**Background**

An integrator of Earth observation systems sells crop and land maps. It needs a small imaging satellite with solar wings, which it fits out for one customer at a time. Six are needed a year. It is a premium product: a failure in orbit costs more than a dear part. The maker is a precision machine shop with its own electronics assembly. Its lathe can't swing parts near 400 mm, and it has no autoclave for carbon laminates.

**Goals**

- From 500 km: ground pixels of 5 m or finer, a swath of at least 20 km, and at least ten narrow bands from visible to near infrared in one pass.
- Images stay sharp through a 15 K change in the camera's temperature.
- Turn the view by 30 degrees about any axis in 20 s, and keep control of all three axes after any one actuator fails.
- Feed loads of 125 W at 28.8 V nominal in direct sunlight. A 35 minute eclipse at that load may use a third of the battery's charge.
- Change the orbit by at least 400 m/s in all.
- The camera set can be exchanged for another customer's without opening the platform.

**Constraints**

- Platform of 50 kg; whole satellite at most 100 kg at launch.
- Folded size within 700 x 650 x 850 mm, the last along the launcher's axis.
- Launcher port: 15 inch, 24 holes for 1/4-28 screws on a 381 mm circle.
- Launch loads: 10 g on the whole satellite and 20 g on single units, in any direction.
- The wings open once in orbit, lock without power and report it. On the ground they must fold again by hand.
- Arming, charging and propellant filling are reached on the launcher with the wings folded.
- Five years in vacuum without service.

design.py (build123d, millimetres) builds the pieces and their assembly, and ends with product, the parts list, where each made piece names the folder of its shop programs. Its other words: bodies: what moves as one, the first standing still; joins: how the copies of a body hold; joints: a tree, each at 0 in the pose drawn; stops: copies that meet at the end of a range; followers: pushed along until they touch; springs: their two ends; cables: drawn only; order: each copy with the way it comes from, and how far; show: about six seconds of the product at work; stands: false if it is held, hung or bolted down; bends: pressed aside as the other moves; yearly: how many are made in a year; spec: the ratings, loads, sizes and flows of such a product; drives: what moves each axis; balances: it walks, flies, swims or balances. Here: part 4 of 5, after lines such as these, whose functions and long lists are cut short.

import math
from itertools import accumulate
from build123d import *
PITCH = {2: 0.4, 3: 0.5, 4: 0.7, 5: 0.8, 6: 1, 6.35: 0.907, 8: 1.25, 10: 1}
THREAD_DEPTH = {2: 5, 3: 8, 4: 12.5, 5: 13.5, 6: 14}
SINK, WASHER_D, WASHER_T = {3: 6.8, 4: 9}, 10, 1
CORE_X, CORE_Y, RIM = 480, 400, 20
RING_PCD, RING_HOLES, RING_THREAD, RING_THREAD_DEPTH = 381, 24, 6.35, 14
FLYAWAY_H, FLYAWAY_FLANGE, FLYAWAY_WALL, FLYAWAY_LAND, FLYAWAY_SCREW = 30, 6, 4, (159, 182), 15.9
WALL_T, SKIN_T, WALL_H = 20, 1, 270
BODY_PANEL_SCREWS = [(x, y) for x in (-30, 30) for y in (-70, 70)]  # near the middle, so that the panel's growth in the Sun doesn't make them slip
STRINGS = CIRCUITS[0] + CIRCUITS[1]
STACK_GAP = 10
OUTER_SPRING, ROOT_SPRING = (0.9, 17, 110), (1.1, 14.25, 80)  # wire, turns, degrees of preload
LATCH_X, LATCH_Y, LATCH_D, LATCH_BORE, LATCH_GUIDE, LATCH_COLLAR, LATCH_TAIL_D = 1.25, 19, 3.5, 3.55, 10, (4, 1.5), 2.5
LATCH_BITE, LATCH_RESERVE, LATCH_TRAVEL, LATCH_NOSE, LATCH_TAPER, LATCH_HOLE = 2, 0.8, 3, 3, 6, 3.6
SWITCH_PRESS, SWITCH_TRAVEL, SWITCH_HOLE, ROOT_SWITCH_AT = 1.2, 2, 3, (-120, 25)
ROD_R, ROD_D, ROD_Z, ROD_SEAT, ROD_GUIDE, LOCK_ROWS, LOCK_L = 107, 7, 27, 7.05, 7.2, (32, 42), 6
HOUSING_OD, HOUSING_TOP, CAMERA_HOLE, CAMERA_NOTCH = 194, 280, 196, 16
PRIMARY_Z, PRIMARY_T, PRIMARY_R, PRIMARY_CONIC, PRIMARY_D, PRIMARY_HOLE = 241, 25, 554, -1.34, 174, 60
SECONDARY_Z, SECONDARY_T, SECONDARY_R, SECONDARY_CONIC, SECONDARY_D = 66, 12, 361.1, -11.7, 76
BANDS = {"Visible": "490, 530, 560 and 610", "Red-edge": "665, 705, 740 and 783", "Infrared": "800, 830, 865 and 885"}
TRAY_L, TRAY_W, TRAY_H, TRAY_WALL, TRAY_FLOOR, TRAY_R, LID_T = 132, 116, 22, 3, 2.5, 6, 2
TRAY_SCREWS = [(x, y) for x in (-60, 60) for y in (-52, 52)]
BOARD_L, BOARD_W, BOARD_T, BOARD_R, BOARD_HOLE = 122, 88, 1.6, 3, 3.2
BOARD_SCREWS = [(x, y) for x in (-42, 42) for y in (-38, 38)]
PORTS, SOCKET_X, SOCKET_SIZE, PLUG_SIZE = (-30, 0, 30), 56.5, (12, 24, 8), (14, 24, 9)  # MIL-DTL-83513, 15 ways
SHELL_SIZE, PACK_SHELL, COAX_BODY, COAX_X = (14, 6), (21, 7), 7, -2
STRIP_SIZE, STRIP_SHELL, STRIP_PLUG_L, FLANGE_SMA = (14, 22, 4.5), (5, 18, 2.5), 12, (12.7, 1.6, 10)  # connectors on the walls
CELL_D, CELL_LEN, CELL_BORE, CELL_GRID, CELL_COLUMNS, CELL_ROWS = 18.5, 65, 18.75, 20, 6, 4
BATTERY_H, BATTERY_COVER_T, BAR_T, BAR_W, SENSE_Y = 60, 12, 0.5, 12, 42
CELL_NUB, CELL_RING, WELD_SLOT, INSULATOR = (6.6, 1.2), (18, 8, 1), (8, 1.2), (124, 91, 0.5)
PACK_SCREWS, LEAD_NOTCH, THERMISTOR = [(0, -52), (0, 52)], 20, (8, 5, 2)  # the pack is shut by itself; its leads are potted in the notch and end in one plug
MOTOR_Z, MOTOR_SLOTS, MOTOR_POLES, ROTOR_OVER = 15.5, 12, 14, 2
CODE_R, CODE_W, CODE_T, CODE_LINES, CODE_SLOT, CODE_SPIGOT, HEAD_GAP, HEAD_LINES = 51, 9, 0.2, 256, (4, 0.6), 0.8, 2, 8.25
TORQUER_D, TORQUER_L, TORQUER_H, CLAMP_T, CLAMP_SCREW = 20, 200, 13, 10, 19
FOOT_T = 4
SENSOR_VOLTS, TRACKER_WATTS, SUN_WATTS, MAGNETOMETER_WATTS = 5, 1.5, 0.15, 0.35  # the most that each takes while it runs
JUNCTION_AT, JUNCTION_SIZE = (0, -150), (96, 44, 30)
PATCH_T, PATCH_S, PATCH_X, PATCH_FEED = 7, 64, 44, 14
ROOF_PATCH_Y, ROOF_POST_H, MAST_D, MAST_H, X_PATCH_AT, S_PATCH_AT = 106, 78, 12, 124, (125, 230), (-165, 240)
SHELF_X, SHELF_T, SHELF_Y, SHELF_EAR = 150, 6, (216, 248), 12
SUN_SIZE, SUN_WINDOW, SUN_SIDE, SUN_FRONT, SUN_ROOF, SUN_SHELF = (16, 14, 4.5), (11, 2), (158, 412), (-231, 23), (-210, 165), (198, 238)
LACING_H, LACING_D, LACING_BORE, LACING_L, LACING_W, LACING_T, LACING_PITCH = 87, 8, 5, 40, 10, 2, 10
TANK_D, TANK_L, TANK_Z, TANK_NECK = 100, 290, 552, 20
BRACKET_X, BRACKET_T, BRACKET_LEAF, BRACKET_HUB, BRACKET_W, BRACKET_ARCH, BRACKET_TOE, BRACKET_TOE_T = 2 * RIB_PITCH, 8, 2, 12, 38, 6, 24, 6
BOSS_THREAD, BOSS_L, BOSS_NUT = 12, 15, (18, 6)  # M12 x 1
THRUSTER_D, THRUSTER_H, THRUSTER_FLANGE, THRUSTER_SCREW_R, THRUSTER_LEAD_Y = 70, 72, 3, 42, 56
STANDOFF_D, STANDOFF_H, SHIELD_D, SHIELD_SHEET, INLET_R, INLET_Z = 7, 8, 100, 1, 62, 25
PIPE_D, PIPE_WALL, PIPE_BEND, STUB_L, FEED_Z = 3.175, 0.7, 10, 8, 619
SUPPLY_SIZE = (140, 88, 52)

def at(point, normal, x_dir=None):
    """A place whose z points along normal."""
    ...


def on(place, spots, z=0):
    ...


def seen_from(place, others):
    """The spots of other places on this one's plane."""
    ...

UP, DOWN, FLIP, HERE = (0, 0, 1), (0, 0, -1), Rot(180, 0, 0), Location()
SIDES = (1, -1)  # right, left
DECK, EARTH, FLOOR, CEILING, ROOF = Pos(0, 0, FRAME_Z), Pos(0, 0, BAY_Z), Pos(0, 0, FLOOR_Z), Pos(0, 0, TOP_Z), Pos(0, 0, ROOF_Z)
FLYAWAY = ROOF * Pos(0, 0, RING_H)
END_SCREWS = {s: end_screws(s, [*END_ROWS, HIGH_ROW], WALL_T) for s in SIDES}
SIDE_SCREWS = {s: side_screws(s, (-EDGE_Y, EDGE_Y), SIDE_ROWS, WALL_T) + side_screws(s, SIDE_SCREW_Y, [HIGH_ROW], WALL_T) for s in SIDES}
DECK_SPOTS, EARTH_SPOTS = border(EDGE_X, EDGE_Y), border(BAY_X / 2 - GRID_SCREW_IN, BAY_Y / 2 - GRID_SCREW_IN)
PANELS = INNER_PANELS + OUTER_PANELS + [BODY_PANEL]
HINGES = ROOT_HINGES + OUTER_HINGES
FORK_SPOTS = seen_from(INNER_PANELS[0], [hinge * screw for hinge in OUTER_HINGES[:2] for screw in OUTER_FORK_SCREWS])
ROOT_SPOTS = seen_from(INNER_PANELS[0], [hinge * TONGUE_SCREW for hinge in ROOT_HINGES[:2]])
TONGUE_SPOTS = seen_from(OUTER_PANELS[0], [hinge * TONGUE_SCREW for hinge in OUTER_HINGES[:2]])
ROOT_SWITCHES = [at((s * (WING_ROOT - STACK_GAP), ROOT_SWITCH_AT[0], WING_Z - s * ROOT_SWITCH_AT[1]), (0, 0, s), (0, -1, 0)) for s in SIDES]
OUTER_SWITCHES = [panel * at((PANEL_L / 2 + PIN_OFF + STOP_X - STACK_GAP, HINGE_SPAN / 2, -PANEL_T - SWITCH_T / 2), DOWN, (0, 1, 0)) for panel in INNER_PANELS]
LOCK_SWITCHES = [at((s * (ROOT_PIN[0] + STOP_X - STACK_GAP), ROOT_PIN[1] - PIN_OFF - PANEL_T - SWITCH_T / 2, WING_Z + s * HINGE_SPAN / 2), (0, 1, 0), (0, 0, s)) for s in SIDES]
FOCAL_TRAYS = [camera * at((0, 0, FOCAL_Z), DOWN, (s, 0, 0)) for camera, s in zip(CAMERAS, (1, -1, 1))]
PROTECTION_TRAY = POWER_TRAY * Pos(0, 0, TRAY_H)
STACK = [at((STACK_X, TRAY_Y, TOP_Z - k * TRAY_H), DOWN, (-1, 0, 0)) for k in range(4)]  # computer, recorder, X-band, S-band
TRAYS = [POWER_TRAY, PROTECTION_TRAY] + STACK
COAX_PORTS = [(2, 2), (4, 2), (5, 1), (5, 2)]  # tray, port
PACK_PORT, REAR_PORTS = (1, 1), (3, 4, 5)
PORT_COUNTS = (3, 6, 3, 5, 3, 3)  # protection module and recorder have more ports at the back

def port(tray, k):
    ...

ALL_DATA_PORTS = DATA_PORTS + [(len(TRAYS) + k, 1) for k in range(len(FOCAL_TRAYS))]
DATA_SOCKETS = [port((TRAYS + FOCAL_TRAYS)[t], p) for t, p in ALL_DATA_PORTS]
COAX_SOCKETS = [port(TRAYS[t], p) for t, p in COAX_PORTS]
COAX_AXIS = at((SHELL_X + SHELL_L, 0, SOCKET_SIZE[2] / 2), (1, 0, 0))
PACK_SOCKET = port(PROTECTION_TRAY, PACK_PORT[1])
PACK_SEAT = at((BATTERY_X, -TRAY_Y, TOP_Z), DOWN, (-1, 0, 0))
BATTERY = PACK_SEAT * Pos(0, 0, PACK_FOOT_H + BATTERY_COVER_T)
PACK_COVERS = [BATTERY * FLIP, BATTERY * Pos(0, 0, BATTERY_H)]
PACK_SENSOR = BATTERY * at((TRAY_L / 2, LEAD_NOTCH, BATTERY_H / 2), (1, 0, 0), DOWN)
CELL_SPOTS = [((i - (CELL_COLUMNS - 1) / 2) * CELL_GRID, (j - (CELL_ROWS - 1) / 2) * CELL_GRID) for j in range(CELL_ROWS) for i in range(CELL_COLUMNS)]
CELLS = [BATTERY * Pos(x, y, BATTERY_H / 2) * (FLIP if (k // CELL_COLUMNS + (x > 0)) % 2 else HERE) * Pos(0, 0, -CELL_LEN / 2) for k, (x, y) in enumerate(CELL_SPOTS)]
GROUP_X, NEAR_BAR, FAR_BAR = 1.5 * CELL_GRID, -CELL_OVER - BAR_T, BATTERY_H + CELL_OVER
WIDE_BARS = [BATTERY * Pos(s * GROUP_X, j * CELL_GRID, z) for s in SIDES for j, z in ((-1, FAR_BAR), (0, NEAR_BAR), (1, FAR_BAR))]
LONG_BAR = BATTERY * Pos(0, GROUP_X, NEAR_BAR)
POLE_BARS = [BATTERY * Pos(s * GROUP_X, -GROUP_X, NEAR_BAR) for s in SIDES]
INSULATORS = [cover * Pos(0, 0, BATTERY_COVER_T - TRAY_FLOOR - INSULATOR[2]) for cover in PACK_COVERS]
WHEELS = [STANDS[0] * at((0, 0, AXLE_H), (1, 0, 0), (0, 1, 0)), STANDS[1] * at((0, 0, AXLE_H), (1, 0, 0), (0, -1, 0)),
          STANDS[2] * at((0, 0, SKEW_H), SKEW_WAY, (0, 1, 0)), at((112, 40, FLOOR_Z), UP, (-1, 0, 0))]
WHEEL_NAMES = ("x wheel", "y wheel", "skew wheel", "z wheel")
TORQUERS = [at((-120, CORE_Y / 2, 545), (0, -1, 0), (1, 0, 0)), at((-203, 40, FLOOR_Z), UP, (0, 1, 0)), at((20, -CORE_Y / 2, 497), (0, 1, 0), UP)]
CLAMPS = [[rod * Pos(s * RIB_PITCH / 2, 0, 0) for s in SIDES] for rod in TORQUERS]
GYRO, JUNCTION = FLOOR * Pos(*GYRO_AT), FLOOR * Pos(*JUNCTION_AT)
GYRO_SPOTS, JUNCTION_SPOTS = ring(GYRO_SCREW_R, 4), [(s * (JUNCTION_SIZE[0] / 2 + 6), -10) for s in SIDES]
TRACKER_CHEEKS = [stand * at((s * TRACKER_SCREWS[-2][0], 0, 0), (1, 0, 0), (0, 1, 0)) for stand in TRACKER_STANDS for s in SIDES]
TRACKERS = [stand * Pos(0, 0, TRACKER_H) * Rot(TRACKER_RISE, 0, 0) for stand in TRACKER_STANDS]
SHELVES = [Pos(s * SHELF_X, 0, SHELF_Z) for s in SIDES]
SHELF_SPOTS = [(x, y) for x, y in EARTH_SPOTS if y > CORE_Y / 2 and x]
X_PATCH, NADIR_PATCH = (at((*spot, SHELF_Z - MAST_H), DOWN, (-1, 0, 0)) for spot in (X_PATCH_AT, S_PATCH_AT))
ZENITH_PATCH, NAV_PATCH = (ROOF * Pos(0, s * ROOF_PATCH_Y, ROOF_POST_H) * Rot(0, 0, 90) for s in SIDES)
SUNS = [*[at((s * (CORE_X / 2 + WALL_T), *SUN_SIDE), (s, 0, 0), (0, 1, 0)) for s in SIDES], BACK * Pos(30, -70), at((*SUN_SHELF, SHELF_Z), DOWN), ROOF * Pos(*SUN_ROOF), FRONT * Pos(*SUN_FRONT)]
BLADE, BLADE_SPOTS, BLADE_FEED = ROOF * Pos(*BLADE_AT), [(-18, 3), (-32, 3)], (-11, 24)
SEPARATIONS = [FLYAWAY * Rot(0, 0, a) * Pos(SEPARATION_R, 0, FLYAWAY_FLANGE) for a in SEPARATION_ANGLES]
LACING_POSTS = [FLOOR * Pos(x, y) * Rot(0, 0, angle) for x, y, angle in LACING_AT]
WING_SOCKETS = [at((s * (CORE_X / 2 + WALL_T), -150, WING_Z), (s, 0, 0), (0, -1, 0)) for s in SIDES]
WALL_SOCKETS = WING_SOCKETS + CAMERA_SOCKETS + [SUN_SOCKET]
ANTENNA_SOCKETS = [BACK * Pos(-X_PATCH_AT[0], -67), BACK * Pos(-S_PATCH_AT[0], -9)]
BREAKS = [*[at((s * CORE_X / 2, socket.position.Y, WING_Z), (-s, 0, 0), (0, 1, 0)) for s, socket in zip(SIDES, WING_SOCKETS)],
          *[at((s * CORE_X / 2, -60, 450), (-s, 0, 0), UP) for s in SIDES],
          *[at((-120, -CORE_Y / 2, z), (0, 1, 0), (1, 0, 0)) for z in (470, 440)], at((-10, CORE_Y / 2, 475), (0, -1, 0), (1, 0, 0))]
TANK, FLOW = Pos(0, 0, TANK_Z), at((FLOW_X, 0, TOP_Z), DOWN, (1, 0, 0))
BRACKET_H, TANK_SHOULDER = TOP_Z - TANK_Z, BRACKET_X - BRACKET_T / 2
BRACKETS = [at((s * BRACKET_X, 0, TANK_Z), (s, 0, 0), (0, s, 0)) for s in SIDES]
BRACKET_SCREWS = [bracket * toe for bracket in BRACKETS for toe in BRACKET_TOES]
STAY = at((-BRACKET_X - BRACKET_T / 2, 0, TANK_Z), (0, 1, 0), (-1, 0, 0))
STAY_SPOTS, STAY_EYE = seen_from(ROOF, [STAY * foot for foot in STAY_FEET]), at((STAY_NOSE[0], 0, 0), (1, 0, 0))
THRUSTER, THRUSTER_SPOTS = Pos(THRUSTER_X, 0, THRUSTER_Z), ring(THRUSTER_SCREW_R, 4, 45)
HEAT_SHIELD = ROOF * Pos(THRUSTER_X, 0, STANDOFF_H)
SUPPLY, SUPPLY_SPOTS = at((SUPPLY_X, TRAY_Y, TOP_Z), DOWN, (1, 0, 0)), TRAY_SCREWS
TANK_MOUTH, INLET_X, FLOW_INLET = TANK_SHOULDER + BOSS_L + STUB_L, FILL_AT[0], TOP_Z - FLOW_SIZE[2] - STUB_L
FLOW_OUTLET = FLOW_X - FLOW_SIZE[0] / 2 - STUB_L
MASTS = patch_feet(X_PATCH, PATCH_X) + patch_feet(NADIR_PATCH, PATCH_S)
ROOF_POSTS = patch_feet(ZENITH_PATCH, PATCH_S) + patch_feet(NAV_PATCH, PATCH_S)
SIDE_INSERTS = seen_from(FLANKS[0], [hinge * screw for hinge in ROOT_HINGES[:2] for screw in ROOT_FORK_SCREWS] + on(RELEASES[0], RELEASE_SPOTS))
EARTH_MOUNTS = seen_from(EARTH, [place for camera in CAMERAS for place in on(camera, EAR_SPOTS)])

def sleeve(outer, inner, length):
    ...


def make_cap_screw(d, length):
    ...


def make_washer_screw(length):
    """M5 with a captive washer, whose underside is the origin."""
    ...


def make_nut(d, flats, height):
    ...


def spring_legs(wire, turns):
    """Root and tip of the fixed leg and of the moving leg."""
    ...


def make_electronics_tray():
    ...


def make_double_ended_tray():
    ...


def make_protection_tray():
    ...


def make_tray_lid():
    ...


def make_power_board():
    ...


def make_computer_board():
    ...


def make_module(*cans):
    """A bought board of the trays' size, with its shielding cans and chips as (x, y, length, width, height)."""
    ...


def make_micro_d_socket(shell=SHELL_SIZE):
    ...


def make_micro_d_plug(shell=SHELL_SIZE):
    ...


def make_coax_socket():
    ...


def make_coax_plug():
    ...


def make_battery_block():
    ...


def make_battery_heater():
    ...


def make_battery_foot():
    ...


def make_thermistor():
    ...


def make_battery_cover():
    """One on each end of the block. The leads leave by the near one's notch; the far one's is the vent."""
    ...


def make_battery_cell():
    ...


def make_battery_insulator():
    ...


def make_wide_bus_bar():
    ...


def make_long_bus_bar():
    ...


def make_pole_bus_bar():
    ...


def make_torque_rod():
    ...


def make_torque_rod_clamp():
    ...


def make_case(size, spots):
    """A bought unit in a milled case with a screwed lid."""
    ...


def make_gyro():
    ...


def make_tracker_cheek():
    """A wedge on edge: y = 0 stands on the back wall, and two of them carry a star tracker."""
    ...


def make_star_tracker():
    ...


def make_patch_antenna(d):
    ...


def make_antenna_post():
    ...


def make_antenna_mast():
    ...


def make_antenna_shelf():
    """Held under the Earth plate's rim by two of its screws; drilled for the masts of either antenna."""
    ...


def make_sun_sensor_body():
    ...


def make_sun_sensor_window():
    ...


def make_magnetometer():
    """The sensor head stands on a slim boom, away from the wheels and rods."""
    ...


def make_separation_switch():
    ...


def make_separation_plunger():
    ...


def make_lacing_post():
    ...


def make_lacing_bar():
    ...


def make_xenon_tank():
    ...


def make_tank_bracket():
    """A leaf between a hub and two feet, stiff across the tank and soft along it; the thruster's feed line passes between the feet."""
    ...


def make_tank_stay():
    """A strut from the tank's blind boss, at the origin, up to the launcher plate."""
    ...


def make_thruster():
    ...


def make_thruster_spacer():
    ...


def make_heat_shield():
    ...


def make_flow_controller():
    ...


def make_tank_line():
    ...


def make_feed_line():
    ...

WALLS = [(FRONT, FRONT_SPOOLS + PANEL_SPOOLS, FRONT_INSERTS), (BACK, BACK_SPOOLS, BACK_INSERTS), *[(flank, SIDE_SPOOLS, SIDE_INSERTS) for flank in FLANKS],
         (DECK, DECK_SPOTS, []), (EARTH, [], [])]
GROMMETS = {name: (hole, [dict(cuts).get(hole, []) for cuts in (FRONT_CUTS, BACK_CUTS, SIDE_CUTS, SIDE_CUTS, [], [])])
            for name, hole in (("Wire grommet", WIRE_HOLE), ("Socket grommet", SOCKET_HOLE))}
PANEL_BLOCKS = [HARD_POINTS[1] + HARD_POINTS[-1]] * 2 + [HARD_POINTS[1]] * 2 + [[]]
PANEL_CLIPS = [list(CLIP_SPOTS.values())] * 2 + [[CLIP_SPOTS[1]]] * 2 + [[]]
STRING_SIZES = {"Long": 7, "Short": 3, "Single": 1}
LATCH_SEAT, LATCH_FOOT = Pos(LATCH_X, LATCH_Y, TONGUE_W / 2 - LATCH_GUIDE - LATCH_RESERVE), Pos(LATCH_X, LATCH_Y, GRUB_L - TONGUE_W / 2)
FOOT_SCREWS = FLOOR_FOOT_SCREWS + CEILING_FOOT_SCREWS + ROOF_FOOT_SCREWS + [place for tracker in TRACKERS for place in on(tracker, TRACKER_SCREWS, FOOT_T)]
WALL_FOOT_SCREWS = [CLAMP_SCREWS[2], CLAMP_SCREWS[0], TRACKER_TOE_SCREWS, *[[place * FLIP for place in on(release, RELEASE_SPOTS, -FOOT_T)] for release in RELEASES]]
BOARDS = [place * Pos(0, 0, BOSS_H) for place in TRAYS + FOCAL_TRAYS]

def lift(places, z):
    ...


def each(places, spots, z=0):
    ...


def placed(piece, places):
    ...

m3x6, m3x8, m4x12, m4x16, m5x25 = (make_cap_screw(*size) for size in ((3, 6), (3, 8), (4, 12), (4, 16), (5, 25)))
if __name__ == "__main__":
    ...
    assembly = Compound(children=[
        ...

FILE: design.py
        *placed(make_electronics_tray(), [tray for tray, count in zip(TRAYS, PORT_COUNTS) if count == len(PORTS)]),  # Electronics tray
        STACK[1] * make_double_ended_tray(),  # Double-ended tray-1
        PROTECTION_TRAY * make_protection_tray(),  # Protection tray-1
        *placed(make_tray_lid(), lift([PROTECTION_TRAY, STACK[-1]], TRAY_H)),  # Tray lid
        BOARDS[0] * make_power_board(),  # Power board-1
        BOARDS[1] * make_module((-15, 0, 60, 50, 5), (32, 0, 18, 56, 4)),  # Battery protection module-1
        BOARDS[2] * make_computer_board(),  # Computer board-1
        BOARDS[3] * make_module((-8, -17, 80, 22, 4), (-8, 17, 80, 22, 4)),  # Recorder module-1
        BOARDS[4] * make_module((-24, 0, 52, 62, 9), (26, 0, 36, 62, 7)),  # X-band transmitter-1
        BOARDS[5] * make_module((-2, -16, 92, 28, 8), (-2, 16, 92, 28, 8)),  # S-band transceiver-1
        *placed(m3x6, each(BOARDS, BOARD_SCREWS, BOARD_T)),  # Board screw
        *placed(make_micro_d_socket(), DATA_SOCKETS),  # Micro-D socket
        *placed(make_micro_d_plug(), DATA_SOCKETS),  # Micro-D plug
        PACK_SOCKET * make_micro_d_socket(PACK_SHELL),  # Battery socket-1
        PACK_SOCKET * make_micro_d_plug(PACK_SHELL),  # Battery plug-1
        *placed(make_coax_socket(), COAX_SOCKETS),  # SMA socket
        *placed(make_coax_plug(), [socket * COAX_AXIS for socket in COAX_SOCKETS] + lift(ANTENNA_SOCKETS, FLANGE_SMA[2])),  # SMA plug
        *placed(make_cap_screw(4, 55), on(PROTECTION_TRAY, TRAY_SCREWS, TRAY_H + LID_T)),  # Power tray screw
        *placed(make_cap_screw(4, 100), on(STACK[-1], TRAY_SCREWS, TRAY_H + LID_T) + on(BATTERY, TRAY_SCREWS, BATTERY_H + BATTERY_COVER_T)),  # Tie screw
        BATTERY * make_battery_block(),  # Battery block-1
        *placed(make_battery_cell(), CELLS),  # Battery cell
        *placed(sleeve(*CELL_RING), lift(CELLS, CELL_LEN - CELL_NUB[1])),  # Cell ring
        *placed(make_battery_insulator(), INSULATORS),  # Battery insulator
        *placed(make_wide_bus_bar(), WIDE_BARS),  # Wide bus bar
        LONG_BAR * make_long_bus_bar(),  # Long bus bar-1
        *placed(make_pole_bus_bar(), POLE_BARS),  # Pole bus bar
        *placed(make_battery_cover(), PACK_COVERS),  # Battery cover
        *placed(make_cap_screw(3, 20), each(PACK_COVERS, PACK_SCREWS, BATTERY_COVER_T)),  # Pack screw
        *placed(make_battery_foot(), on(PACK_SEAT, TRAY_SCREWS)),  # Battery foot
        PACK_SENSOR * make_thermistor(),  # Battery thermistor-1
        BATTERY * Pos(0, 0, BATTERY_H + BATTERY_COVER_T) * make_battery_heater(),  # Battery heater-1

        *placed(make_torque_rod(), [rod * at((0, 0, TORQUER_H), (1, 0, 0)) for rod in TORQUERS]),  # Torque rod
        *placed(make_torque_rod_clamp(), [clamp for pair in CLAMPS for clamp in pair]),  # Torque rod clamp
        GYRO * make_gyro(),  # Gyro-1
        JUNCTION * make_case(JUNCTION_SIZE, JUNCTION_SPOTS),  # Distribution unit-1
        *placed(make_tracker_cheek(), TRACKER_CHEEKS),  # Tracker cheek
        *placed(make_star_tracker(), TRACKERS),  # Star tracker
        *placed(make_patch_antenna(PATCH_S), [NADIR_PATCH, ZENITH_PATCH]),  # S-band antenna
        NAV_PATCH * make_patch_antenna(PATCH_S),  # Navigation antenna-1
        X_PATCH * make_patch_antenna(PATCH_X),  # X-band antenna-1
        *placed(make_antenna_post(), lift(ROOF_POSTS, -ROOF_POST_H)),  # Antenna post
        *placed(make_cap_screw(4, 90), lift(ROOF_POSTS, FOOT_T)),  # Antenna screw
        *placed(make_antenna_shelf(), SHELVES),  # Antenna shelf
        *placed(make_washer_screw(35), [p * FLIP for p in on(EARTH, SHELF_SPOTS, -WALL_T - SHELF_T)]),  # Shelf screw
        *placed(make_antenna_mast(), MASTS),  # Antenna mast
        *placed(make_cap_screw(4, 14), lift(MASTS, FOOT_T) + [p * FLIP for p in lift(MASTS, -MAST_H - SHELF_T)]),  # Mast screw
        *placed(make_sun_sensor_body(), SUNS),  # Sun sensor

        *placed(make_sun_sensor_window(), lift(SUNS, SUN_SIZE[2])),  # Sun sensor window
        BLADE * make_magnetometer(),  # Magnetometer-1
        *placed(make_separation_switch(), SEPARATIONS),  # Separation switch
        *placed(make_separation_plunger(), SEPARATIONS),  # Separation plunger
        *placed(make_lacing_post(), LACING_POSTS),  # Lacing post
        *placed(make_lacing_bar(), lift(LACING_POSTS, LACING_H)),  # Lacing bar
        *placed(make_cap_screw(4, 100), lift(LACING_POSTS, LACING_H + LACING_T)),  # Lacing screw

        TANK * make_xenon_tank(),  # Xenon tank-1
        *placed(make_tank_bracket(), BRACKETS),  # Tank bracket
        BRACKETS[0] * Pos(0, 0, BRACKET_T / 2) * make_nut(BOSS_THREAD, *BOSS_NUT),  # Boss nut-1
        STAY * make_tank_stay(),  # Tank stay-1
        STAY * STAY_EYE * make_cap_screw(6, 30),  # Boss screw-1
        *placed(m4x16, BRACKET_SCREWS),  # Bracket screw
        *placed(make_cap_screw(4, 40), on(ROOF, STAY_SPOTS)),  # Stay screw
        *placed(make_thruster_spacer(), on(HEAT_SHIELD, THRUSTER_SPOTS, -STANDOFF_H) + on(HEAT_SHIELD, THRUSTER_SPOTS, SHIELD_SHEET)),  # Thruster spacer
        HEAT_SHIELD * make_heat_shield(),  # Heat shield-1
        *placed(make_cap_screw(4, 30), on(THRUSTER, THRUSTER_SPOTS, THRUSTER_FLANGE)),  # Thruster screw
        THRUSTER * make_thruster(),  # Thruster-1
        FLOW * make_flow_controller(),  # Flow controller-1
        Pos(TANK_MOUTH, 0, TANK_Z) * make_tank_line(),  # Tank line-1
        Pos(FLOW_OUTLET, 0, FEED_Z) * make_feed_line(),  # Feed line-1
        SUPPLY * make_case(SUPPLY_SIZE, SUPPLY_SPOTS),  # Thruster supply-1
        *placed(m4x12, FOOT_SCREWS),  # Foot screw
        *placed(m4x12, [p for row in WALL_FOOT_SCREWS for p in row]),  # Insert screw
    ])


# ---------------------------------------------------------------- product
def nth(name, k=0, count=1):
    """The names of the k-th batch of count copies."""
    return [f"{name}-{k * count + i + 1}" for i in range(count)]


def batches(name, *sizes):
    return [nth(name, 0, end)[end - size:] for size, end in zip(sizes, accumulate(sizes))]


def point(place, *local):
    return [round(v, 3) for v in (place * Pos(*local)).position]


def way(place, *local):
    return [round(v, 5) for v in (place * Pos(*local)).position - place.position]


def put(names, direction=None, travel=60):
    return {"put": list(names), **({"from": list(direction), "travel": travel} if direction else {})}


def group(name, *steps):
    return {"group": name, "steps": list(steps)}


def joined(names, base, how):
    return [[name, base, how] for name in names]


def made(name, material, finish, **more):
    return {name: {"folder": name.lower().replace(" ", "_").replace("-", "_"), "material": material, "finish": finish, **more}}


def unit(name, sold_as, material, finish, grams, **more):
    return {name: {"bought": sold_as, "material": material, "finish": finish, "grams": grams, **more}}


def standard(sold_as, *names, **more):
    return {name: {"bought": sold_as, **more} for name in names}


def thread(male, d, top, bottom, pitch=None):
    return {"male": male, "d": d, "pitch": pitch or PITCH[d], "from": [0, 0, top], "to": [0, 0, bottom]}


AL, AL_HARD, STAINLESS, TITANIUM = "aluminium 6061-T6", "aluminium 7075-T6", "stainless steel 303", "titanium grade 2"
GREY, DARK = "#707274 paint", "#3a3b3d paint"
BLACK, BRIGHT, GOLDEN = "#17171a anodised", "#dfe0e2 anodised", "#bdb88f anodised"
COMB, MOTOR = "aluminium honeycomb core 3/16 inch, 72 kg/m3, cut to size", "vacuum-rated brushless wheel motor set, 40 mm stator, 28 V 0.1 N m, 0.04 N m per A, with Hall sensors"
MICROSWITCH, SUN_SENSOR = "sealed subminiature snap-action limit switch with leads, 2 mm travel, 0.74 N, 30 V 0.1 A", f"fine Sun sensor {SENSOR_VOLTS} V {SUN_WATTS} W, CAN"
SEPARATION_SWITCH = "plunger separation switch M8, 28 V 5 A"

PIECES = {
    **made("Deck frame", AL, GOLDEN), **made("Launcher plate", AL, GOLDEN), **made("Corner post", AL, "aluminium"), **made("Launcher ring", AL_HARD, "aluminium"),
    **unit("Separation ring", "flyaway half of a 15 inch motorised separation ring, 24 holes on PCD 381", AL_HARD, "aluminium", 1200,
           threads=[{"male": False, "d": 8, "pitch": PITCH[8], "from": [x, y, FLYAWAY_FLANGE], "to": [x, y, 0]} for x, y in seen_from(FLYAWAY, SEPARATIONS)]),
    **{k: v for wall in ("Front wall", "Back wall", "Side wall", "Deck", "Earth plate") for k, v in made(wall + " skin", AL, GREY).items()},
    **{k: v for wall, grams in (("Front wall", 170), ("Back wall", 160), ("Side wall", 140), ("Deck", 250), ("Earth plate", 190), ("Inner panel", 85), ("Outer panel", 85), ("Body panel", 85))
       for k, v in unit(wall + " core", f"{COMB}, for the {wall.lower()}", "aluminium honeycomb", "aluminium", grams).items()},
    **made("Wall spool", AL, "aluminium"), **made("Rim spool", AL, "aluminium"), **made("Wall insert", AL_HARD, "aluminium"), **made("Camera insert", AL_HARD, "aluminium"), **made("Socket insert", AL_HARD, "aluminium"),
    **{k: v for name, (hole, _) in GROMMETS.items() for k, v in unit(name, f"sleeve grommet for a {hole} mm hole, 20 long", "silicone", "dark grey rubber", round(0.065 * hole, 1)).items()},
    **made("End isogrid wall", AL, BRIGHT), **made("Side isogrid wall", AL, BRIGHT),
    **{k: v for panel in ("Inner", "Outer", "Body") for side, finish in (("face", "aluminium"), ("back", DARK)) for k, v in made(f"{panel} panel {side}", AL, finish).items()},
    **{k: v for panel in ("Inner", "Outer", "Body")
       for k, v in unit(panel + " panel film", f"polyimide insulating film 0.125, cut to size, for the {panel.lower()} panel", "polyimide film", "#7d5240 plastic", 30).items()},
    **made("Hinge block", AL_HARD, "aluminium"), **unit("Lead clip", "bonded cable clip for a 2 mm lead", "pbt", "black plastic", 0.4),
    **made("Panel insert", TITANIUM, "titanium"), **made("Panel spacer", "phenolic laminate", "brown plastic"),
    **{k: v for size, count in STRING_SIZES.items() for part, material, finish, grams in (("cells", "glass", "#0d1126 plastic", 3.6 * count), ("tabs", "silver-plated Kovar", "silver", 1))
       for k, v in unit(f"{size} string {part}", f"string of {count} triple-junction solar cells 80 x 40 with cover glass, {2.4 * count:.1f} V 0.5 A", material, finish, grams).items()},
    **unit("Diode block", "potted terminal block with two blocking diodes, 100 V 3 A", "epoxy", "black plastic", 6),
    **made("Hold-down cone", TITANIUM, "titanium"), **made("Hold-down cup", AL_HARD, BRIGHT), **made("Snubber cone", TITANIUM, "titanium"), **made("Snubber cup", TITANIUM, "titanium"),
    **unit("Snubber pad", "buffer pad 8 x 1.5, Shore A 40", "silicone", "dark grey rubber", 0.09), **unit("Wing buffer", "buffer pad 12 x 10.5, Shore A 40", "silicone", "dark grey rubber", 1.4),
    **unit("Release unit", "non-explosive split-nut release unit M3, nose with bonded MoS2 film, 28 V 1.5 A", "titanium", "titanium", 160),
    **made("Root fork", AL_HARD, BRIGHT), **made("Outer fork", AL_HARD, BRIGHT), **made("Hinge tongue", AL_HARD, BRIGHT),
    **made("Root spring", "stainless spring steel 301", "stainless steel"), **made("Outer spring", "stainless spring steel 301", "stainless steel"),
    **made("Spring sleeve", "PTFE", "white plastic"), **made("Latch pin", "stainless steel 420", "stainless steel"), **made("Latch spring", "stainless steel 304", "stainless steel"),
    **unit("Thrust washer", "self-lubricating polyimide thrust washer M3, 3.2 x 7 x 0.5", "polyimide", "brown plastic", 0.02),
    **unit("Microswitch case", MICROSWITCH, "pbt", "black plastic", 0.5), **unit("Microswitch plunger", MICROSWITCH, "pbt", "red plastic", 0.03),

    **made("Front cell", AL, BLACK), **made("Front tube", AL, BLACK), **made("Rear tube", AL, BLACK), **made("Camera housing", AL, "#85878a anodised"),
    **made("Secondary boss", AL, BLACK), **made("Secondary cap", AL, "#69696b anodised"), **made("Secondary mount", AL, BLACK), **made("Mirror hub", AL, BLACK),
    **unit("Metering rod", "ground rod 7 x 253 of low-expansion alloy 42, 5 um/m K, tapped M4 at both ends", "nickel-iron", "stainless steel", 76,
           threads=[thread(False, 4, THREAD_DEPTH[4], 0), thread(False, 4, HOUSING_TOP - ROD_Z, HOUSING_TOP - ROD_Z - THREAD_DEPTH[4])]),
    **made("Back plate", AL, BLACK), **made("Focal plane tray", AL, BLACK), **made("Readout board", "FR4", "green"), **made("Focus shim", AL, "aluminium"),
    **unit("Camera heater", "polyimide film heater with thermostat and thermal fuse, 28 V 5 W", "polyimide film", "#b5651d plastic", 10),
    **unit("Corrector lens", "coated plane-parallel fused-silica plate, 184 mm", "glass", "#5a4fae plastic", 780),
    **unit("Secondary mirror", f"convex mirror, 76 mm, R {SECONDARY_R}, conic {SECONDARY_CONIC}, low-expansion glass", "glass", "chrome", 125),
    **unit("Primary mirror", f"concave mirror, 174 mm, R {PRIMARY_R}, conic {PRIMARY_CONIC}, low-expansion glass", "glass", "chrome", 1520),
    **unit("Field lens", "coated fused-silica meniscus lens, 48 mm", "glass", "clear", 20),
    **unit("Field flattener", "coated fused-silica plano-concave lens, 50 mm", "glass", "clear", 25),
    **{k: v for part, grams in (("Corrector", 20), ("Boss", 4), ("Secondary", 5), ("Primary", 7))
       for k, v in unit(part + " bond", f"low-outgassing RTV silicone, {grams} g, poured", "silicone", "black rubber", grams).items()},
    **unit("Line detector", "CMOS TDI line detector, 4 rows of 6144 pixels of 5 um, 10 bit, LVDS output 440 Mb/s, 3.3 V 1 W", "ceramic", "gold", 10),
    **{k: v for name, bands in BANDS.items() for k, v in unit(name + " filter", f"stripe filter window 34 x 24 x 1, four bands at {bands} nm", "glass", "clear", 2).items()},

    **made("Upright cheek", AL, "aluminium"), **made("Skew cheek", AL, "aluminium"), **made("Wheel base", AL, "aluminium"), **made("Bearing cap", AL, "aluminium"), **made("Bearing retainer", AL_HARD, "aluminium"),
    **made("Wheel shaft", STAINLESS, "stainless steel"), **made("Flywheel", STAINLESS, "stainless steel"), **made("Flywheel spacer", STAINLESS, "stainless steel"),
    **made("Thrust ring", STAINLESS, "stainless steel"), **made("Flywheel washer", "stainless steel 304", "stainless steel"),
    **made("Wheel cover", "aluminium 3003-H14", BLACK), **made("Wheel driver board", "FR4", "green"),
    **unit("Motor stator", MOTOR, "laminated silicon steel", "steel", 29.5), **unit("Motor windings", MOTOR, "copper, potted", "copper", 30),
    **unit("Motor Hall board", MOTOR, "glass-epoxy board", "green", 1.5), **unit("Motor rotor", MOTOR, "steel ring with magnets", "nickel", 22.4),
    **unit("Wave spring washer", "wave spring washer for bearing 626, 18.6 x 15.3 x 0.25, 25 N", "spring steel", "bright steel", 0.17, flexible=True),
    **unit("Flywheel key", "parallel key DIN6885 A 2 x 2 x 8, steel C45", "steel C45", "steel", 0.25),
    **unit("Socket seal", "flat sealing ring DIN 7603 10 x 13.5 x 1, copper, for M10", "copper", "copper", 0.55),
    **unit("Purge seal", "flat sealing ring DIN 7603 5 x 9 x 1, copper, for M5", "copper", "copper", 0.38),
    **unit("Tachometer", "dual reflective optical speed encoder, 3.3 V, 50 kHz", "pbt", "black plastic", 2),
    **unit("Code ring", f"etched and blackened encoder code ring 111 x 93 x 0.2, {CODE_LINES} lines", "stainless steel 304", "blackened steel", 3.6),
    **unit("Round socket", "hermetic keyed circular socket M10 with potted leads, 6 pins, 60 V 5 A", "stainless steel 304", "nickel", 12, threads=[thread(True, 10, 0, -8), thread(True, 10, 10, 3)]),
    **unit("Wheel plug", "keyed circular plug M10, 6 pins, 60 V 5 A", "brass", "nickel", 14, threads=[thread(False, 10, 10, 4)]),
    **unit("Safety plug", "arming plug M10 with bridged pins, 60 V 5 A", "brass", "green paint", 14, threads=[thread(False, 10, 10, 4)]),
    **unit("Socket cap", "screw cap M10 for a circular socket", "brass", "nickel", 6, threads=[thread(False, 10, 10, 4)]),

    **made("Electronics tray", AL, BLACK), **made("Double-ended tray", AL, BLACK), **made("Protection tray", AL, BLACK), **made("Tray lid", AL, BLACK),
    **made("Power board", "FR4", "green"), **made("Computer board", "FR4", "green"),
    **unit("Battery protection module", "8S lithium-ion protection and balancing module with separate charge and discharge switches, charge lock-out under 0 C by thermistor, "
           "charge-off and inhibit inputs, ground charge input and bus outlets fused at 20, 15 and 10 A", "FR4", "green", 140),
    **unit("Recorder module", "solid-state recorder 1 TB, 28 V 6 W", "FR4", "green", 160),
    **unit("X-band transmitter", "X-band transmitter module, 28 V 45 W", "aluminium", "gold", 320),
    **unit("S-band transceiver", "S-band transceiver module, 28 V 8 W", "aluminium", "nickel", 240),
    **unit("Micro-D socket", "micro-D socket, 15 ways, right angle, 3 A a pin", "aluminium", "nickel", 6),
    **unit("Micro-D plug", "micro-D plug with backshell, 15 ways, 3 A a pin", "aluminium", "nickel", 9),
    **unit("Battery socket", "keyed mixed-layout board connector, 2 power contacts of 45 A and 12 signal pins, right angle", "aluminium", "nickel", 9),
    **unit("Battery plug", "keyed mixed-layout plug with shrouded contacts and jackscrews, 2 of 45 A and 12 signal pins", "aluminium", "nickel", 12),
    **unit("SMA socket", "SMA board socket, 50 ohm", "brass", "gold", 8, threads=[{"male": True, "d": 6.35, "pitch": 0.706, "from": point(COAX_AXIS, 0, 0, 0), "to": point(COAX_AXIS, 0, 0, -6)}]),
    **unit("SMA plug", "SMA plug, 50 ohm", "brass", "gold", 3, threads=[thread(False, 6.35, 0, -4, 0.706)]),
    **unit("SMA wall socket", "SMA flange socket with a lead, 50 ohm", "brass", "gold", 4, threads=[thread(True, 6.35, FLANGE_SMA[2], FLANGE_SMA[2] - 6, 0.706)]),
    **{k: v for kind in ("Wall", "Break") for k, v in (unit(kind + " socket", "micro strip socket with potted leads, 15 ways, 3 A a pin", "aluminium", "nickel", 4)
                                                      | unit(kind + " plug", "micro strip plug with jackscrews, 15 ways, 3 A a pin", "aluminium", "nickel", 3)).items()},
    **unit("Battery cell", "lithium-ion cell 18650 with PTC and current interrupter, steel can in an insulating sleeve, 3.6 V 3.5 Ah", "steel DC01", "nickel", 47),
    **unit("Cell ring", "insulating ring for the positive end of an 18650 cell", "aramid paper", "white plastic", 0.2), **made("Battery insulator", "PET", "white plastic"),
    **unit("Battery heater", "polyimide film heater with thermostat and thermal fuse, 28 V 10 W", "polyimide film", "#b5651d plastic", 2),
    **unit("Battery thermistor", "NTC thermistor 10 k in a flat case, with leads", "epoxy", "black plastic", 0.2),
    **made("Battery block", AL, BLACK), **made("Battery cover", AL, BLACK), **made("Battery foot", "phenolic laminate", "brown plastic"),
    **{k: v for kind in ("Wide", "Long", "Pole") for k, v in made(kind + " bus bar", "steel DC01", "nickel").items()},

    **unit("Torque rod", "magnetic torque rod 6 A m2, 28 V 1 W", "copper on nickel-iron", "#b5651d plastic", 420), **made("Torque rod clamp", AL, "aluminium"),
    **unit("Gyro", "three-axis fibre-optic gyro, 28 V 3 W", "aluminium", "gold", 300),
    **unit("Distribution unit", "power distribution unit with junction field, 28 V 20 A, 16 switched outlets with latching current limiters, CAN", "aluminium", "nickel", 240),
    **made("Tracker cheek", AL, "aluminium"), **made("Antenna post", AL, "aluminium"), **made("Antenna mast", AL, BLACK), **made("Antenna shelf", AL, BLACK),
    **made("Lacing post", AL, "aluminium"), **made("Lacing bar", AL, "aluminium"),
    **unit("Star tracker", f"star tracker with baffle, {SENSOR_VOLTS} V {TRACKER_WATTS} W", "aluminium", BLACK, 330),
    **unit("S-band antenna", "S-band patch antenna", "microwave laminate", "white plastic", 70), **unit("Navigation antenna", "GNSS patch antenna", "microwave laminate", "white plastic", 80),
    **unit("X-band antenna", "X-band patch antenna", "microwave laminate", GREY, 35),
    **unit("Sun sensor", SUN_SENSOR, "aluminium", "gold", 3), **unit("Sun sensor window", SUN_SENSOR, "glass", "#1c2450 plastic", 0.5),
    **unit("Magnetometer", f"three-axis magnetometer on a boom, {SENSOR_VOLTS} V {MAGNETOMETER_WATTS} W, CAN", "aluminium", "#c9c9c4 paint", 40),
    **unit("Separation switch", SEPARATION_SWITCH, "stainless steel 304", "stainless steel", 22, threads=[thread(True, 8, 0, -7)]),
    **unit("Separation plunger", SEPARATION_SWITCH, "stainless steel 304", "stainless steel", 1.2),

    # The tank is welded in empty and filled last, through the fill valve; it is weighed full. The material is that of its shell and stub
    **unit("Xenon tank", "carbon-wrapped tank 1.8 l with two polar bosses, 150 bar, for 3 kg of xenon", "stainless steel 316", DARK, 4400,
           threads=[{"male": True, "d": BOSS_THREAD, "pitch": 1, "from": [TANK_SHOULDER + BOSS_L, 0, 0], "to": [BRACKET_X + 1, 0, 0]},
                    {"male": False, "d": 6, "pitch": PITCH[6], "from": [0.5 - TANK_SHOULDER - BRACKET_T, 0, 0], "to": [15.5 - TANK_SHOULDER - BRACKET_T, 0, 0]}]),
    **made("Tank bracket", AL_HARD, "aluminium"), **made("Tank stay", AL, "aluminium"), **made("Thruster spacer", TITANIUM, "titanium"), **made("Heat shield", TITANIUM, "titanium"),
    **unit("Thruster", "xenon Hall thruster 11 mN, 1400 s, 200 W, with cathode", "stainless steel 316", "#d8d4c8 paint", 950),
    **unit("Flow controller", "xenon flow controller with regulator, fill valve and latch valve, 28 V", "stainless steel 316", "stainless steel", 750),
    **made("Tank line", "stainless steel 316", "stainless steel"), **made("Feed line", "stainless steel 316", "stainless steel"),
    **unit("Thruster supply", "power processing unit for a Hall thruster, 28 V 250 W", "aluminium", BLACK, 1400),

    # Every screw and nut is set with thread lock against the launch
    **standard("socket screw with captive washer M5x30, A2-70, thread lock", "Wall screw", "Deck screw", finish="stainless steel", material="stainless steel 304", grams=6.5, threads=[thread(True, 5, 0, WASHER_T - 30)]),
    **standard("socket screw with captive washer M5x35, A2-70, thread lock", "Shelf screw", finish="stainless steel", material="stainless steel 304", grams=7.3, threads=[thread(True, 5, 0, WASHER_T - 35)]),
    **{k: v for size, names in {
        "M3x6": ["Lock screw", "Driver screw", "Board screw"], "M3x8": ["Cap screw", "Flywheel screw", "Cover screw"], "M3x20": ["Pack screw"], "M4x12": ["Foot screw", "Insert screw"],
        "M4x14": ["Mast screw"], "M4x16": ["Rod screw", "Back plate screw", "Cheek screw", "Wheel screw", "Bracket screw"], "M4x20": ["Hub screw", "Ear screw"], "M4x30": ["Thruster screw"],
        "M4x35": ["Focal plane screw"], "M4x40": ["Panel screw", "Stay screw"], "M4x55": ["Power tray screw"], "M4x90": ["Antenna screw"], "M4x100": ["Tie screw", "Lacing screw"],
        "M5x8": ["Purge plug"], "M5x25": ["Post screw", "Camera screw"], "M5x30": ["Secondary screw"], "M6x30": ["Boss screw"], "M6x60": ["Ring screw"]}.items()
       for k, v in standard("ISO4762 " + size, *names, finish="stainless steel").items()},
    **standard("socket screw M3x25, fully threaded, A4-80", "Hold-down bolt", finish="stainless steel", material="stainless steel 316", grams=1.6, threads=[thread(True, 3, 0, -25)]),
    **standard("ISO10642 M4x10", "Tongue screw", "Fork screw", finish="blackened steel"), **standard("ISO4026 M5x5", "Latch screw", finish="stainless steel"),
    **standard("ISO10642 M3x6", "Retainer screw", finish="stainless steel"), **standard("ISO7380 M5x35", "Lip screw", finish="stainless steel"),
    **unit("Port screw", "socket screw 1/4-28 UNF x 5/8, A286", "stainless steel 304", "stainless steel", 6.6, threads=[thread(True, RING_THREAD, 0, -FLYAWAY_SCREW)]),
    **standard("ISO4035 M3", "Retaining nut", finish="stainless steel"), **standard("DIN137 M3", "Bolt wave washer", finish="stainless steel"),
    **standard("ISO4035 M12x1", "Boss nut", finish="stainless steel"), **standard("ISO2338 6x20", "Ring dowel", finish="stainless steel"),
    **unit("Hinge pin", "hardened headed pin 3 x 36 with a groove for DIN 6799, stainless, dry-lubricated", "stainless steel 420", "stainless steel", 2.2),
    **standard("DIN6799 2.3", "Pin clip", finish="stainless steel"), **standard("BEARING 608", "Bearing outer ring", "Bearing inner ring"),
    **standard("ORING 124x1.5", "Cover O-ring", material="rubber FKM"),
}

bodies, joins, joints, stops, springs, followers, bends, drives, order = {"platform": ["Deck frame-1"]}, [], [], [], [], [], [], [], []
spools, inserts = batches("Wall spool", *[len(wall[1]) for wall in WALLS]), batches("Wall insert", *[len(wall[2]) for wall in WALLS])
wall_screws = batches("Wall screw", *[len(row) for row in (END_SCREWS[-1], END_SCREWS[1], SIDE_SCREWS[1], SIDE_SCREWS[-1])])
clamp_feet, gyro_feet, junction_feet, flow_feet, supply_feet, boom_feet, *tracker_feet = batches("Foot screw", 4, 4, 2, 4, 4, 2, 4, 4)
insert_screws = batches("Insert screw", *map(len, WALL_FOOT_SCREWS))
BACK_WALL_PORTS = [(1, 4), (2, 1), (3, 1), (3, 3), (3, 4), (4, 2), (5, 2)]  # the plugs of the back wall's own leads


def sandwich(place, top, core, bottom, potted):
    joins.extend(joined([core, *potted], bottom, "glue") + joined([core, *potted], top, "glue"))
    out = way(place, 0, 0, 1)
    return [put([bottom]), put([core], out), put(potted, out), put([top], out)]


def wall(k, name, copy=0):
    potted = spools[k] + inserts[k] + {"Earth plate": nth("Camera insert", 0, 12) + nth("Rim spool", 0, len(EARTH_SPOTS)), "Back wall": nth("Socket insert", 0, 2)}.get(name, [])
    top, bottom = nth(name + " skin", copy, 2)
    liners = [liner for kind, (_, rows) in GROMMETS.items() for liner in batches(kind, *map(len, rows))[k]]
    joins.extend(joined(liners, *nth(name + " core", copy), "glue"))
    return sandwich(WALLS[k][0], top, *nth(name + " core", copy), bottom, potted) + [put(liners, way(WALLS[k][0], 0, 0, 1))] * bool(liners)


def sun_sensor(k, seat):
    joins.append([f"Sun sensor-{k + 1}", seat, "glue"])
    return put(nth("Sun sensor", k) + nth("Sun sensor window", k), way(SUNS[k], 0, 0, 1))


SOCKETS = {"Wall": WALL_SOCKETS, "Break": BREAKS}


def wall_socket(k, seat, kind="Wall"):
    joins.append([f"{kind} socket-{k + 1}", seat, "glue"])
    return put(nth(kind + " socket", k), way(SOCKETS[kind][k], 0, 0, 1))


def wall_plug(k):
    joins.append([f"Wall plug-{k + 1}", f"Wall socket-{k + 1}", "press"])
    return put(nth("Wall plug", k), way(WALL_SOCKETS[k], 1, 0, 0), 8)


def break_plug(k, opening):
    """Reached from the side of the platform that is still open."""
    joins.append([f"Break plug-{k + 1}", f"Break socket-{k + 1}", "press"])
    return {"put": nth("Break plug", k), "path": [way(BREAKS[k], 8, 0, 0), way(BREAKS[k], 0, 0, 22), opening]}


def tray_plug(t, p):
    name = f"SMA plug-{COAX_PORTS.index((t, p)) + 1}" if (t, p) in COAX_PORTS else f"Micro-D plug-{ALL_DATA_PORTS.index((t, p)) + 1}"
    return put([name], way(port((TRAYS + FOCAL_TRAYS)[t], p), 1, 0, 0), 20)


def pour(bond, *parts):
    joins.extend(joined(parts, bond, "glue"))
    return {"put": [bond], "in_place": "poured"}


def solar_panel(k, name, copy):
    """The steps that build it."""
    place, (face,), (back,) = PANELS[k], nth(name + " panel face", copy), nth(name + " panel back", copy)
    potted = batches("Hinge block", *map(len, PANEL_BLOCKS))[k] or nth("Panel insert", 0, len(BODY_PANEL_SCREWS))
    behind = nth("Diode block", k) + batches("Lead clip", *map(len, PANEL_CLIPS))[k]
    steps = sandwich(place, face, *nth(name + " panel core", copy), back, potted)
    out, (film,) = way(place, 0, 0, 1), nth(name + " panel film", copy)
    joins.append([film, face, "glue"])
    steps.append(put([film], out, 10))
    for size, count in STRING_SIZES.items():
        number = sum(string[2] == count for string in STRINGS)
        for cells, tabs in zip(nth(size + " string cells", k, number), nth(size + " string tabs", k, number)):
            joins.append([cells, film, "glue"])
            steps.append(put([cells, tabs], out, 10))
    fittings = {"Inner": nth("Hold-down cone", copy) + nth("Snubber cone", copy, 2), "Outer": nth("Hold-down cup", copy) + nth("Snubber cup", copy, 2), "Body": []}[name]
    joins.extend(joined(fittings, face, "glue") + joined(behind, back, "glue"))
    return steps + [put(fittings, out)] * bool(fittings) + [put(behind, way(place, 0, 0, -1))]


def members(steps):
    return [name for step in steps for name in (members(step["steps"]) if "group" in step else step["put"]) if name[0] != "@"]


def hinge(k, line, fixed, moving):
    """One sprung hinge with its latch: the steps that build it, its fixed copies and its moving ones."""
    place, kind = HINGES[k], "Root" if k < 4 else "Outer"
    (forked,), (spring,) = nth(kind + " fork", k % 4), nth(kind + " spring", k % 4)
    tongue, pin, clip, liner, latch, coil, grub = (f"{name}-{k + 1}" for name in ("Hinge tongue", "Hinge pin", "Pin clip", "Spring sleeve", "Latch pin", "Latch spring", "Latch screw"))
    washers, name = [] if k % 2 else nth("Thrust washer", k // 2, 2), f"{line} latch {k % 2 + 1}"
    above, below, along = way(place, 0, 0, 1), way(place, 0, 0, -1), way(place, 1, 0, 0)
    joins.extend([[clip, pin, "snap"], *joined(washers, tongue, "glue")])
    bodies[name] = [latch]
    joints.append({"name": name, "type": "slide", "on": moving, "moves": name, "at": point(place * LATCH_SEAT, 0, 0, 0), "axis": below, "range": [0, LATCH_TRAVEL]})
    stops.extend([{"joint": name, "at": 0, "between": [latch, forked]}, {"joint": name, "at": LATCH_TRAVEL, "between": [latch, grub]}])
    legs = spring_legs(*(ROOT_SPRING if kind == "Root" else OUTER_SPRING)[:2])
    springs.extend([{"copy": spring, "from": [fixed, point(place, *legs[0][1])], "to": [moving, point(place, *legs[1][1])]},
                    {"copy": coil, "from": [moving, point(place * LATCH_FOOT, 0, 0, 0)], "to": [name, point(place * LATCH_SEAT, 0, 0, -LATCH_COLLAR[1])]}])
    steps = [group(f"spring {k + 1}", put([liner]), put([spring], below)), group(f"tongue {k + 1}", put([tongue]), *[put([washer], side, 5) for washer, side in zip(washers, (above, below))]),
             put([forked]), put([f"@spring {k + 1}"], along if kind == "Root" else way(place, 0, -1, 0)), put([f"@tongue {k + 1}"], along),
             put([pin], above), put([clip], way(place, -1, 0, 0), 10), put([latch], below), put([coil], below), put([grub], below)]
    return group(f"hinge {k + 1}", *steps), [forked, pin, clip, liner, spring, *nth("Fork screw", k, 2)], [tongue, coil, grub, *washers, *nth("Tongue screw", k)]


def switch(k, name, place, body, seat, presser, pressed):
    case, plunger = nth("Microswitch case", k) + nth("Microswitch plunger", k)
    bodies[name] = [plunger]
    joins.append([case, seat, "glue"])
    joints.append({"name": name, "type": "slide", "on": body, "moves": name, "at": point(place, 0, STACK_GAP, 0), "axis": way(place, 0, -1, 0), "range": [-pressed, SWITCH_TRAVEL - pressed]})
    followers.append({"joint": name, "between": [plunger, presser], "toward": -1})
    return [case, plunger]


def wing(k, side):
    inner, outer, root_line, outer_line = (f"{side} {part}" for part in ("inner panel", "outer panel", "root hinge", "outer hinge"))
    front, rear, out, into = (0, -1, 0), (0, 1, 0), (SIDES[k], 0, 0), (-SIDES[k], 0, 0)
    roots, outers = [2 * k, 2 * k + 1], [2 * k + 4, 2 * k + 5]
    steps, outer_steps, pads = solar_panel(k, "Inner", k), solar_panel(k + 2, "Outer", k), nth("Snubber pad", k, 2)
    # The nut is locked on the bolt over a wave washer: the bolt stays captive, and can be turned into the release unit to 1.5 kN
    outer_steps += [put(nth("Hold-down bolt", k), rear), put(nth("Bolt wave washer", k), front), put(nth("Retaining nut", k) + pads, front)]
    joins.extend([pad, cup, "glue"] for pad, cup in zip(pads, nth("Snubber cup", k, 2)))
    bends.extend([[f"Wing buffer-{k + 1}", f"Inner panel back-{k + 1}"], *map(list, zip(pads, nth("Snubber cone", k, 2)[::-1]))])
    bodies[inner], bodies[outer] = members(steps) + nth("Microswitch case", k + 2), members(outer_steps)
    for line, on_body, body, hinges, fold in ((root_line, "platform", inner, roots, 90), (outer_line, inner, outer, outers, 180)):
        place = HINGES[hinges[0]]
        joints.append({"name": line, "type": "hinge", "on": on_body, "moves": body, "at": point(place, 0, 0, 0), "axis": way(place, 0, 0, -1), "range": [0, fold],
                       "after": {f"{line} latch {n}": LATCH_TRAVEL for n in (1, 2)}})
    stops.extend([{"joint": root_line, "at": 0, "between": [f"Hinge tongue-{2 * k + 1}", f"Root fork-{2 * k + 1}"]}, {"joint": root_line, "at": 90, "between": [f"Hold-down cone-{k + 1}", f"Release unit-{k + 1}"]},
                  {"joint": outer_line, "at": 0, "between": [f"Hinge tongue-{2 * k + 5}", f"Outer fork-{2 * k + 1}"]}, {"joint": outer_line, "at": 180, "between": [f"Hold-down cup-{k + 1}", f"Hold-down cone-{k + 1}"]}])
    for n in outers + roots:
        line, fixed, moving = (outer_line, inner, outer) if n in outers else (root_line, "platform", inner)
        built, stays, turns = hinge(n, line, fixed, moving)
        bodies[fixed] += stays
        bodies[moving] += turns
        steps += [built, put([f"@hinge {n + 1}"], front if n in outers else into), put(nth("Fork screw", n, 2), front) if n in outers else put(nth("Tongue screw", n), rear)]
    # A panel slides in between a tongue and its fork's ramp; its edge squares the tongue
    sensed = switch(k + 2, f"{side} outer switch", OUTER_SWITCHES[k], inner, f"Inner panel back-{k + 1}", f"Hinge tongue-{outers[1 - k] + 1}", SWITCH_PRESS)
    sensed += switch(k + 4, f"{side} lock switch", LOCK_SWITCHES[k], "platform", f"Root fork-{roots[1 - k] + 1}", f"Hinge tongue-{roots[1 - k] + 1}", SWITCH_PRESS)
    steps += [put(sensed, into, 10), group(outer, *outer_steps), put(["@" + outer], out), put(nth("Tongue screw", k + 2, 2), front)]
    return [group(side + " wing", *steps), put([f"@{side} wing"], out, 100), put(nth("Fork screw", k, 4), out), wall_plug(k)]


def side_wall(k, side):
    out, into = (SIDES[k], 0, 0), (-SIDES[k], 0, 0)
    skin, lining = nth("Side wall skin", k, 2)[::SIDES[k]]
    joins.append([f"Wing buffer-{k + 1}", skin, "glue"])
    sensed = switch(k, f"{side} root switch", ROOT_SWITCHES[k], "platform", skin, f"Inner panel back-{k + 1}", 0)
    steps = wall(k + 2, "Side wall", k) + [put(nth("Release unit", k), into), put(insert_screws[k + 3], into), sun_sensor(k, skin), wall_socket(k, skin), put(nth("Wing buffer", k), out), put(sensed, out)]
    steps += [wall_socket(n, lining, "Break") for n in (k, k + 2)]
    return [group(side + " wall", *steps), put([f"@{side} wall"], out, 100), put(wall_screws[k + 2], out), *[break_plug(n, [0, -CORE_Y / 2, 0]) for n in (k, k + 2)]]


def back_wall():
    out, skin, coax = (0, 1, 0), "Back wall skin-1", nth("SMA wall socket", 0, 2)
    joins.extend(joined(coax, skin, "glue"))
    steps = [*wall(1, "Back wall"), *torque_rod(0), sun_sensor(2, skin), *[wall_socket(k, skin) for k in range(len(WING_SOCKETS), len(WALL_SOCKETS))],
             put(coax + ["Round socket-5", "Round socket-6"], out), put(nth("Tracker cheek", 0, 4), out), put(insert_screws[2], out), wall_socket(6, "Back wall skin-2", "Break")]
    for k, tracker in enumerate(TRACKERS):
        steps += [put(nth("Star tracker", k), way(tracker, 0, 0, 1)), put(tracker_feet[k], way(tracker, 0, 0, 1), 20)]
    return [group("back wall", *steps), put(["@back wall"], out, 100), put(wall_screws[1], out), break_plug(6, [CORE_X, 0, 0]), *[tray_plug(*end) for end in BACK_WALL_PORTS]]


def torque_rod(k):
    rod, out = f"Torque rod-{k + 1}", way(TORQUERS[k], 0, 0, 1)
    joins.extend(joined(nth("Torque rod clamp", k, 2), rod, "glue"))
    clamps = [put([clamp], way(TORQUERS[k], s, 0, 0), 90) for clamp, s in zip(nth("Torque rod clamp", k, 2), SIDES)]
    return [group(f"torque rod {k + 1}", put([rod]), *clamps), put([f"@torque rod {k + 1}"], out), put((insert_screws[1], clamp_feet, insert_screws[0])[k], out)]

def reaction_wheel(k):
    place, name = WHEELS[k], WHEEL_NAMES[k]
    up, down, port_way = way(place, 0, 0, 1), way(place, 0, 0, -1), way(place, 1, 0, 0)
    base, shaft, stator, rotor, key, board, tachometer = (f"{piece}-{k + 1}" for piece in ("Wheel base", "Wheel shaft", "Motor stator", "Motor rotor", "Flywheel key", "Wheel driver board", "Tachometer"))
    outers, inners = nth("Bearing outer ring", k, 2), nth("Bearing inner ring", k, 2)
    bodies[name] = [shaft, rotor, key, *inners, *[f"{piece}-{k + 1}" for piece in ("Flywheel", "Code ring", "Flywheel spacer", "Flywheel washer", "Flywheel screw")]]
    joints.append({"name": name, "type": "hinge", "on": "platform", "moves": name, "at": point(place, 0, 0, MOTOR_Z), "axis": up})
    # The driver gives 1.5 A lasting and 2.5 A at peak; 5,600 rpm stores 1 N m s and takes 23.5 V
    drives.append({"joint": name, "by": [stator, rotor], "rated": 0.06, "peak": 0.1, "speed": 33600})
    joins.extend([[stator, base, "glue"], [rotor, shaft, "glue"], [inners[0], shaft, "press"], [tachometer, board, "solder"], [f"Code ring-{k + 1}", f"Flywheel-{k + 1}", "glue"]])
    spindle = group(f"spindle {k + 1}", put([shaft]), put(nth("Bearing retainer", k), down), put([outers[0], inners[0]], down))
    steps = [put([base]), spindle, put([f"@spindle {k + 1}"], up), put(nth("Retainer screw", k, 3), up),
             put([stator, rotor, *nth("Motor windings", k), *nth("Motor Hall board", k)], up), put([outers[1], inners[1]], up),
             put(nth("Thrust ring", k), up), put(nth("Wave spring washer", k), up), put(nth("Bearing cap", k), up), put(nth("Cap screw", k, 3), up), put([board], up), put([tachometer], up), put(nth("Driver screw", k, 3), up),
             put(nth("Socket seal", k), port_way), put(nth("Round socket", k), port_way),
             put(nth("Flywheel spacer", k), up), put([key], port_way, 10), group(f"flywheel {k + 1}", put(nth("Flywheel", k)), put(nth("Code ring", k), down)),
             put([f"@flywheel {k + 1}"], up), put(nth("Flywheel washer", k), up), put(nth("Flywheel screw", k), up),
             put(nth("Cover O-ring", k), up), put(nth("Wheel cover", k), up), put(nth("Cover screw", k, 8), up),
             put(nth("Purge seal", k), way(place, -1, 0, 0)), put(nth("Purge plug", k), way(place, -1, 0, 0)), put(nth("Wheel plug", k), port_way)]
    return [group(name, *steps), put(["@" + name], up, 30), put(nth("Wheel screw", k, 4), up, 20)]


def loaded_tray(k, shell, board):
    """The steps that fill tray k of all nine."""
    place = (TRAYS + FOCAL_TRAYS)[k]
    up = way(place, 0, 0, 1)
    data = [n + 1 for n, (t, _) in enumerate(ALL_DATA_PORTS) if t == k]
    coax = [n + 1 for n, (t, _) in enumerate(COAX_PORTS) if t == k]
    soldered = [f"Micro-D socket-{n}" for n in data] + [f"SMA socket-{n}" for n in coax] + nth("Battery socket") * (k == PACK_PORT[0]) + nth("Line detector", k - 6) * (k >= 6)
    # A plug is pushed on and then held by its own two jackscrews
    joins.extend(joined(soldered, board, "solder") + [[f"Micro-D plug-{n}", f"Micro-D socket-{n}", "press"] for n in data])
    plugs = [tray_plug(*end) for end in ALL_DATA_PORTS + COAX_PORTS if end[0] == k and end not in BACK_WALL_PORTS]
    return [put([shell]), put([board], up), put(soldered, up), put(nth("Board screw", k, 4), up), *plugs]


def battery():
    cells, up, down = nth("Battery cell", 0, len(CELLS)), way(BATTERY, 0, 0, 1), way(BATTERY, 0, 0, -1)
    bars = dict(zip(nth("Wide bus bar", 0, 6) + nth("Long bus bar") + nth("Pole bus bar", 0, 2), WIDE_BARS + [LONG_BAR] + POLE_BARS))
    sides = {FAR_BAR: [], NEAR_BAR: []}
    for bar, place in bars.items():
        x, y, z = point(BATTERY.inverse() * place, 0, 0, 0)
        reach = (3 if bar.startswith("Long") else 1.5) * CELL_GRID
        # Resistance spot welds, with both electrodes on the bar
        joins.extend([bar, cell, "weld"] for cell, (u, v) in zip(cells, CELL_SPOTS) if abs(u - x) < reach and abs(v - y) < 0.75 * CELL_GRID)
        sides[z].append(bar)
    rings, covers, liners = nth("Cell ring", 0, len(CELLS)), nth("Battery cover", 0, 2), nth("Battery insulator", 0, 2)
    joins.extend(joined(cells + ["Battery thermistor-1"], "Battery block-1", "glue") + [[*pair, "glue"] for pair in (*zip(rings, cells), *zip(liners, covers), ("Battery heater-1", covers[1]))])
    shut = [step for k, (out, into) in enumerate(((down, up), (up, down)))
            for step in (group(f"battery cover {k + 1}", put([covers[k]]), put([liners[k]], into)), put([f"@battery cover {k + 1}"], out), put(nth("Pack screw", k, 2), out))]
    ends = [put([ring for ring, cell in zip(rings, CELLS) if way(cell, 0, 0, 1) == side], side, 10) for side in (up, down)]
    return group("battery", put(["Battery block-1"]), put(cells, up, 80), *ends, put(sides[FAR_BAR], up), put(sides[NEAR_BAR], down), *shut,
                 put(["Battery heater-1"], up), put(["Battery thermistor-1"], way(PACK_SENSOR, 0, 0, 1)))
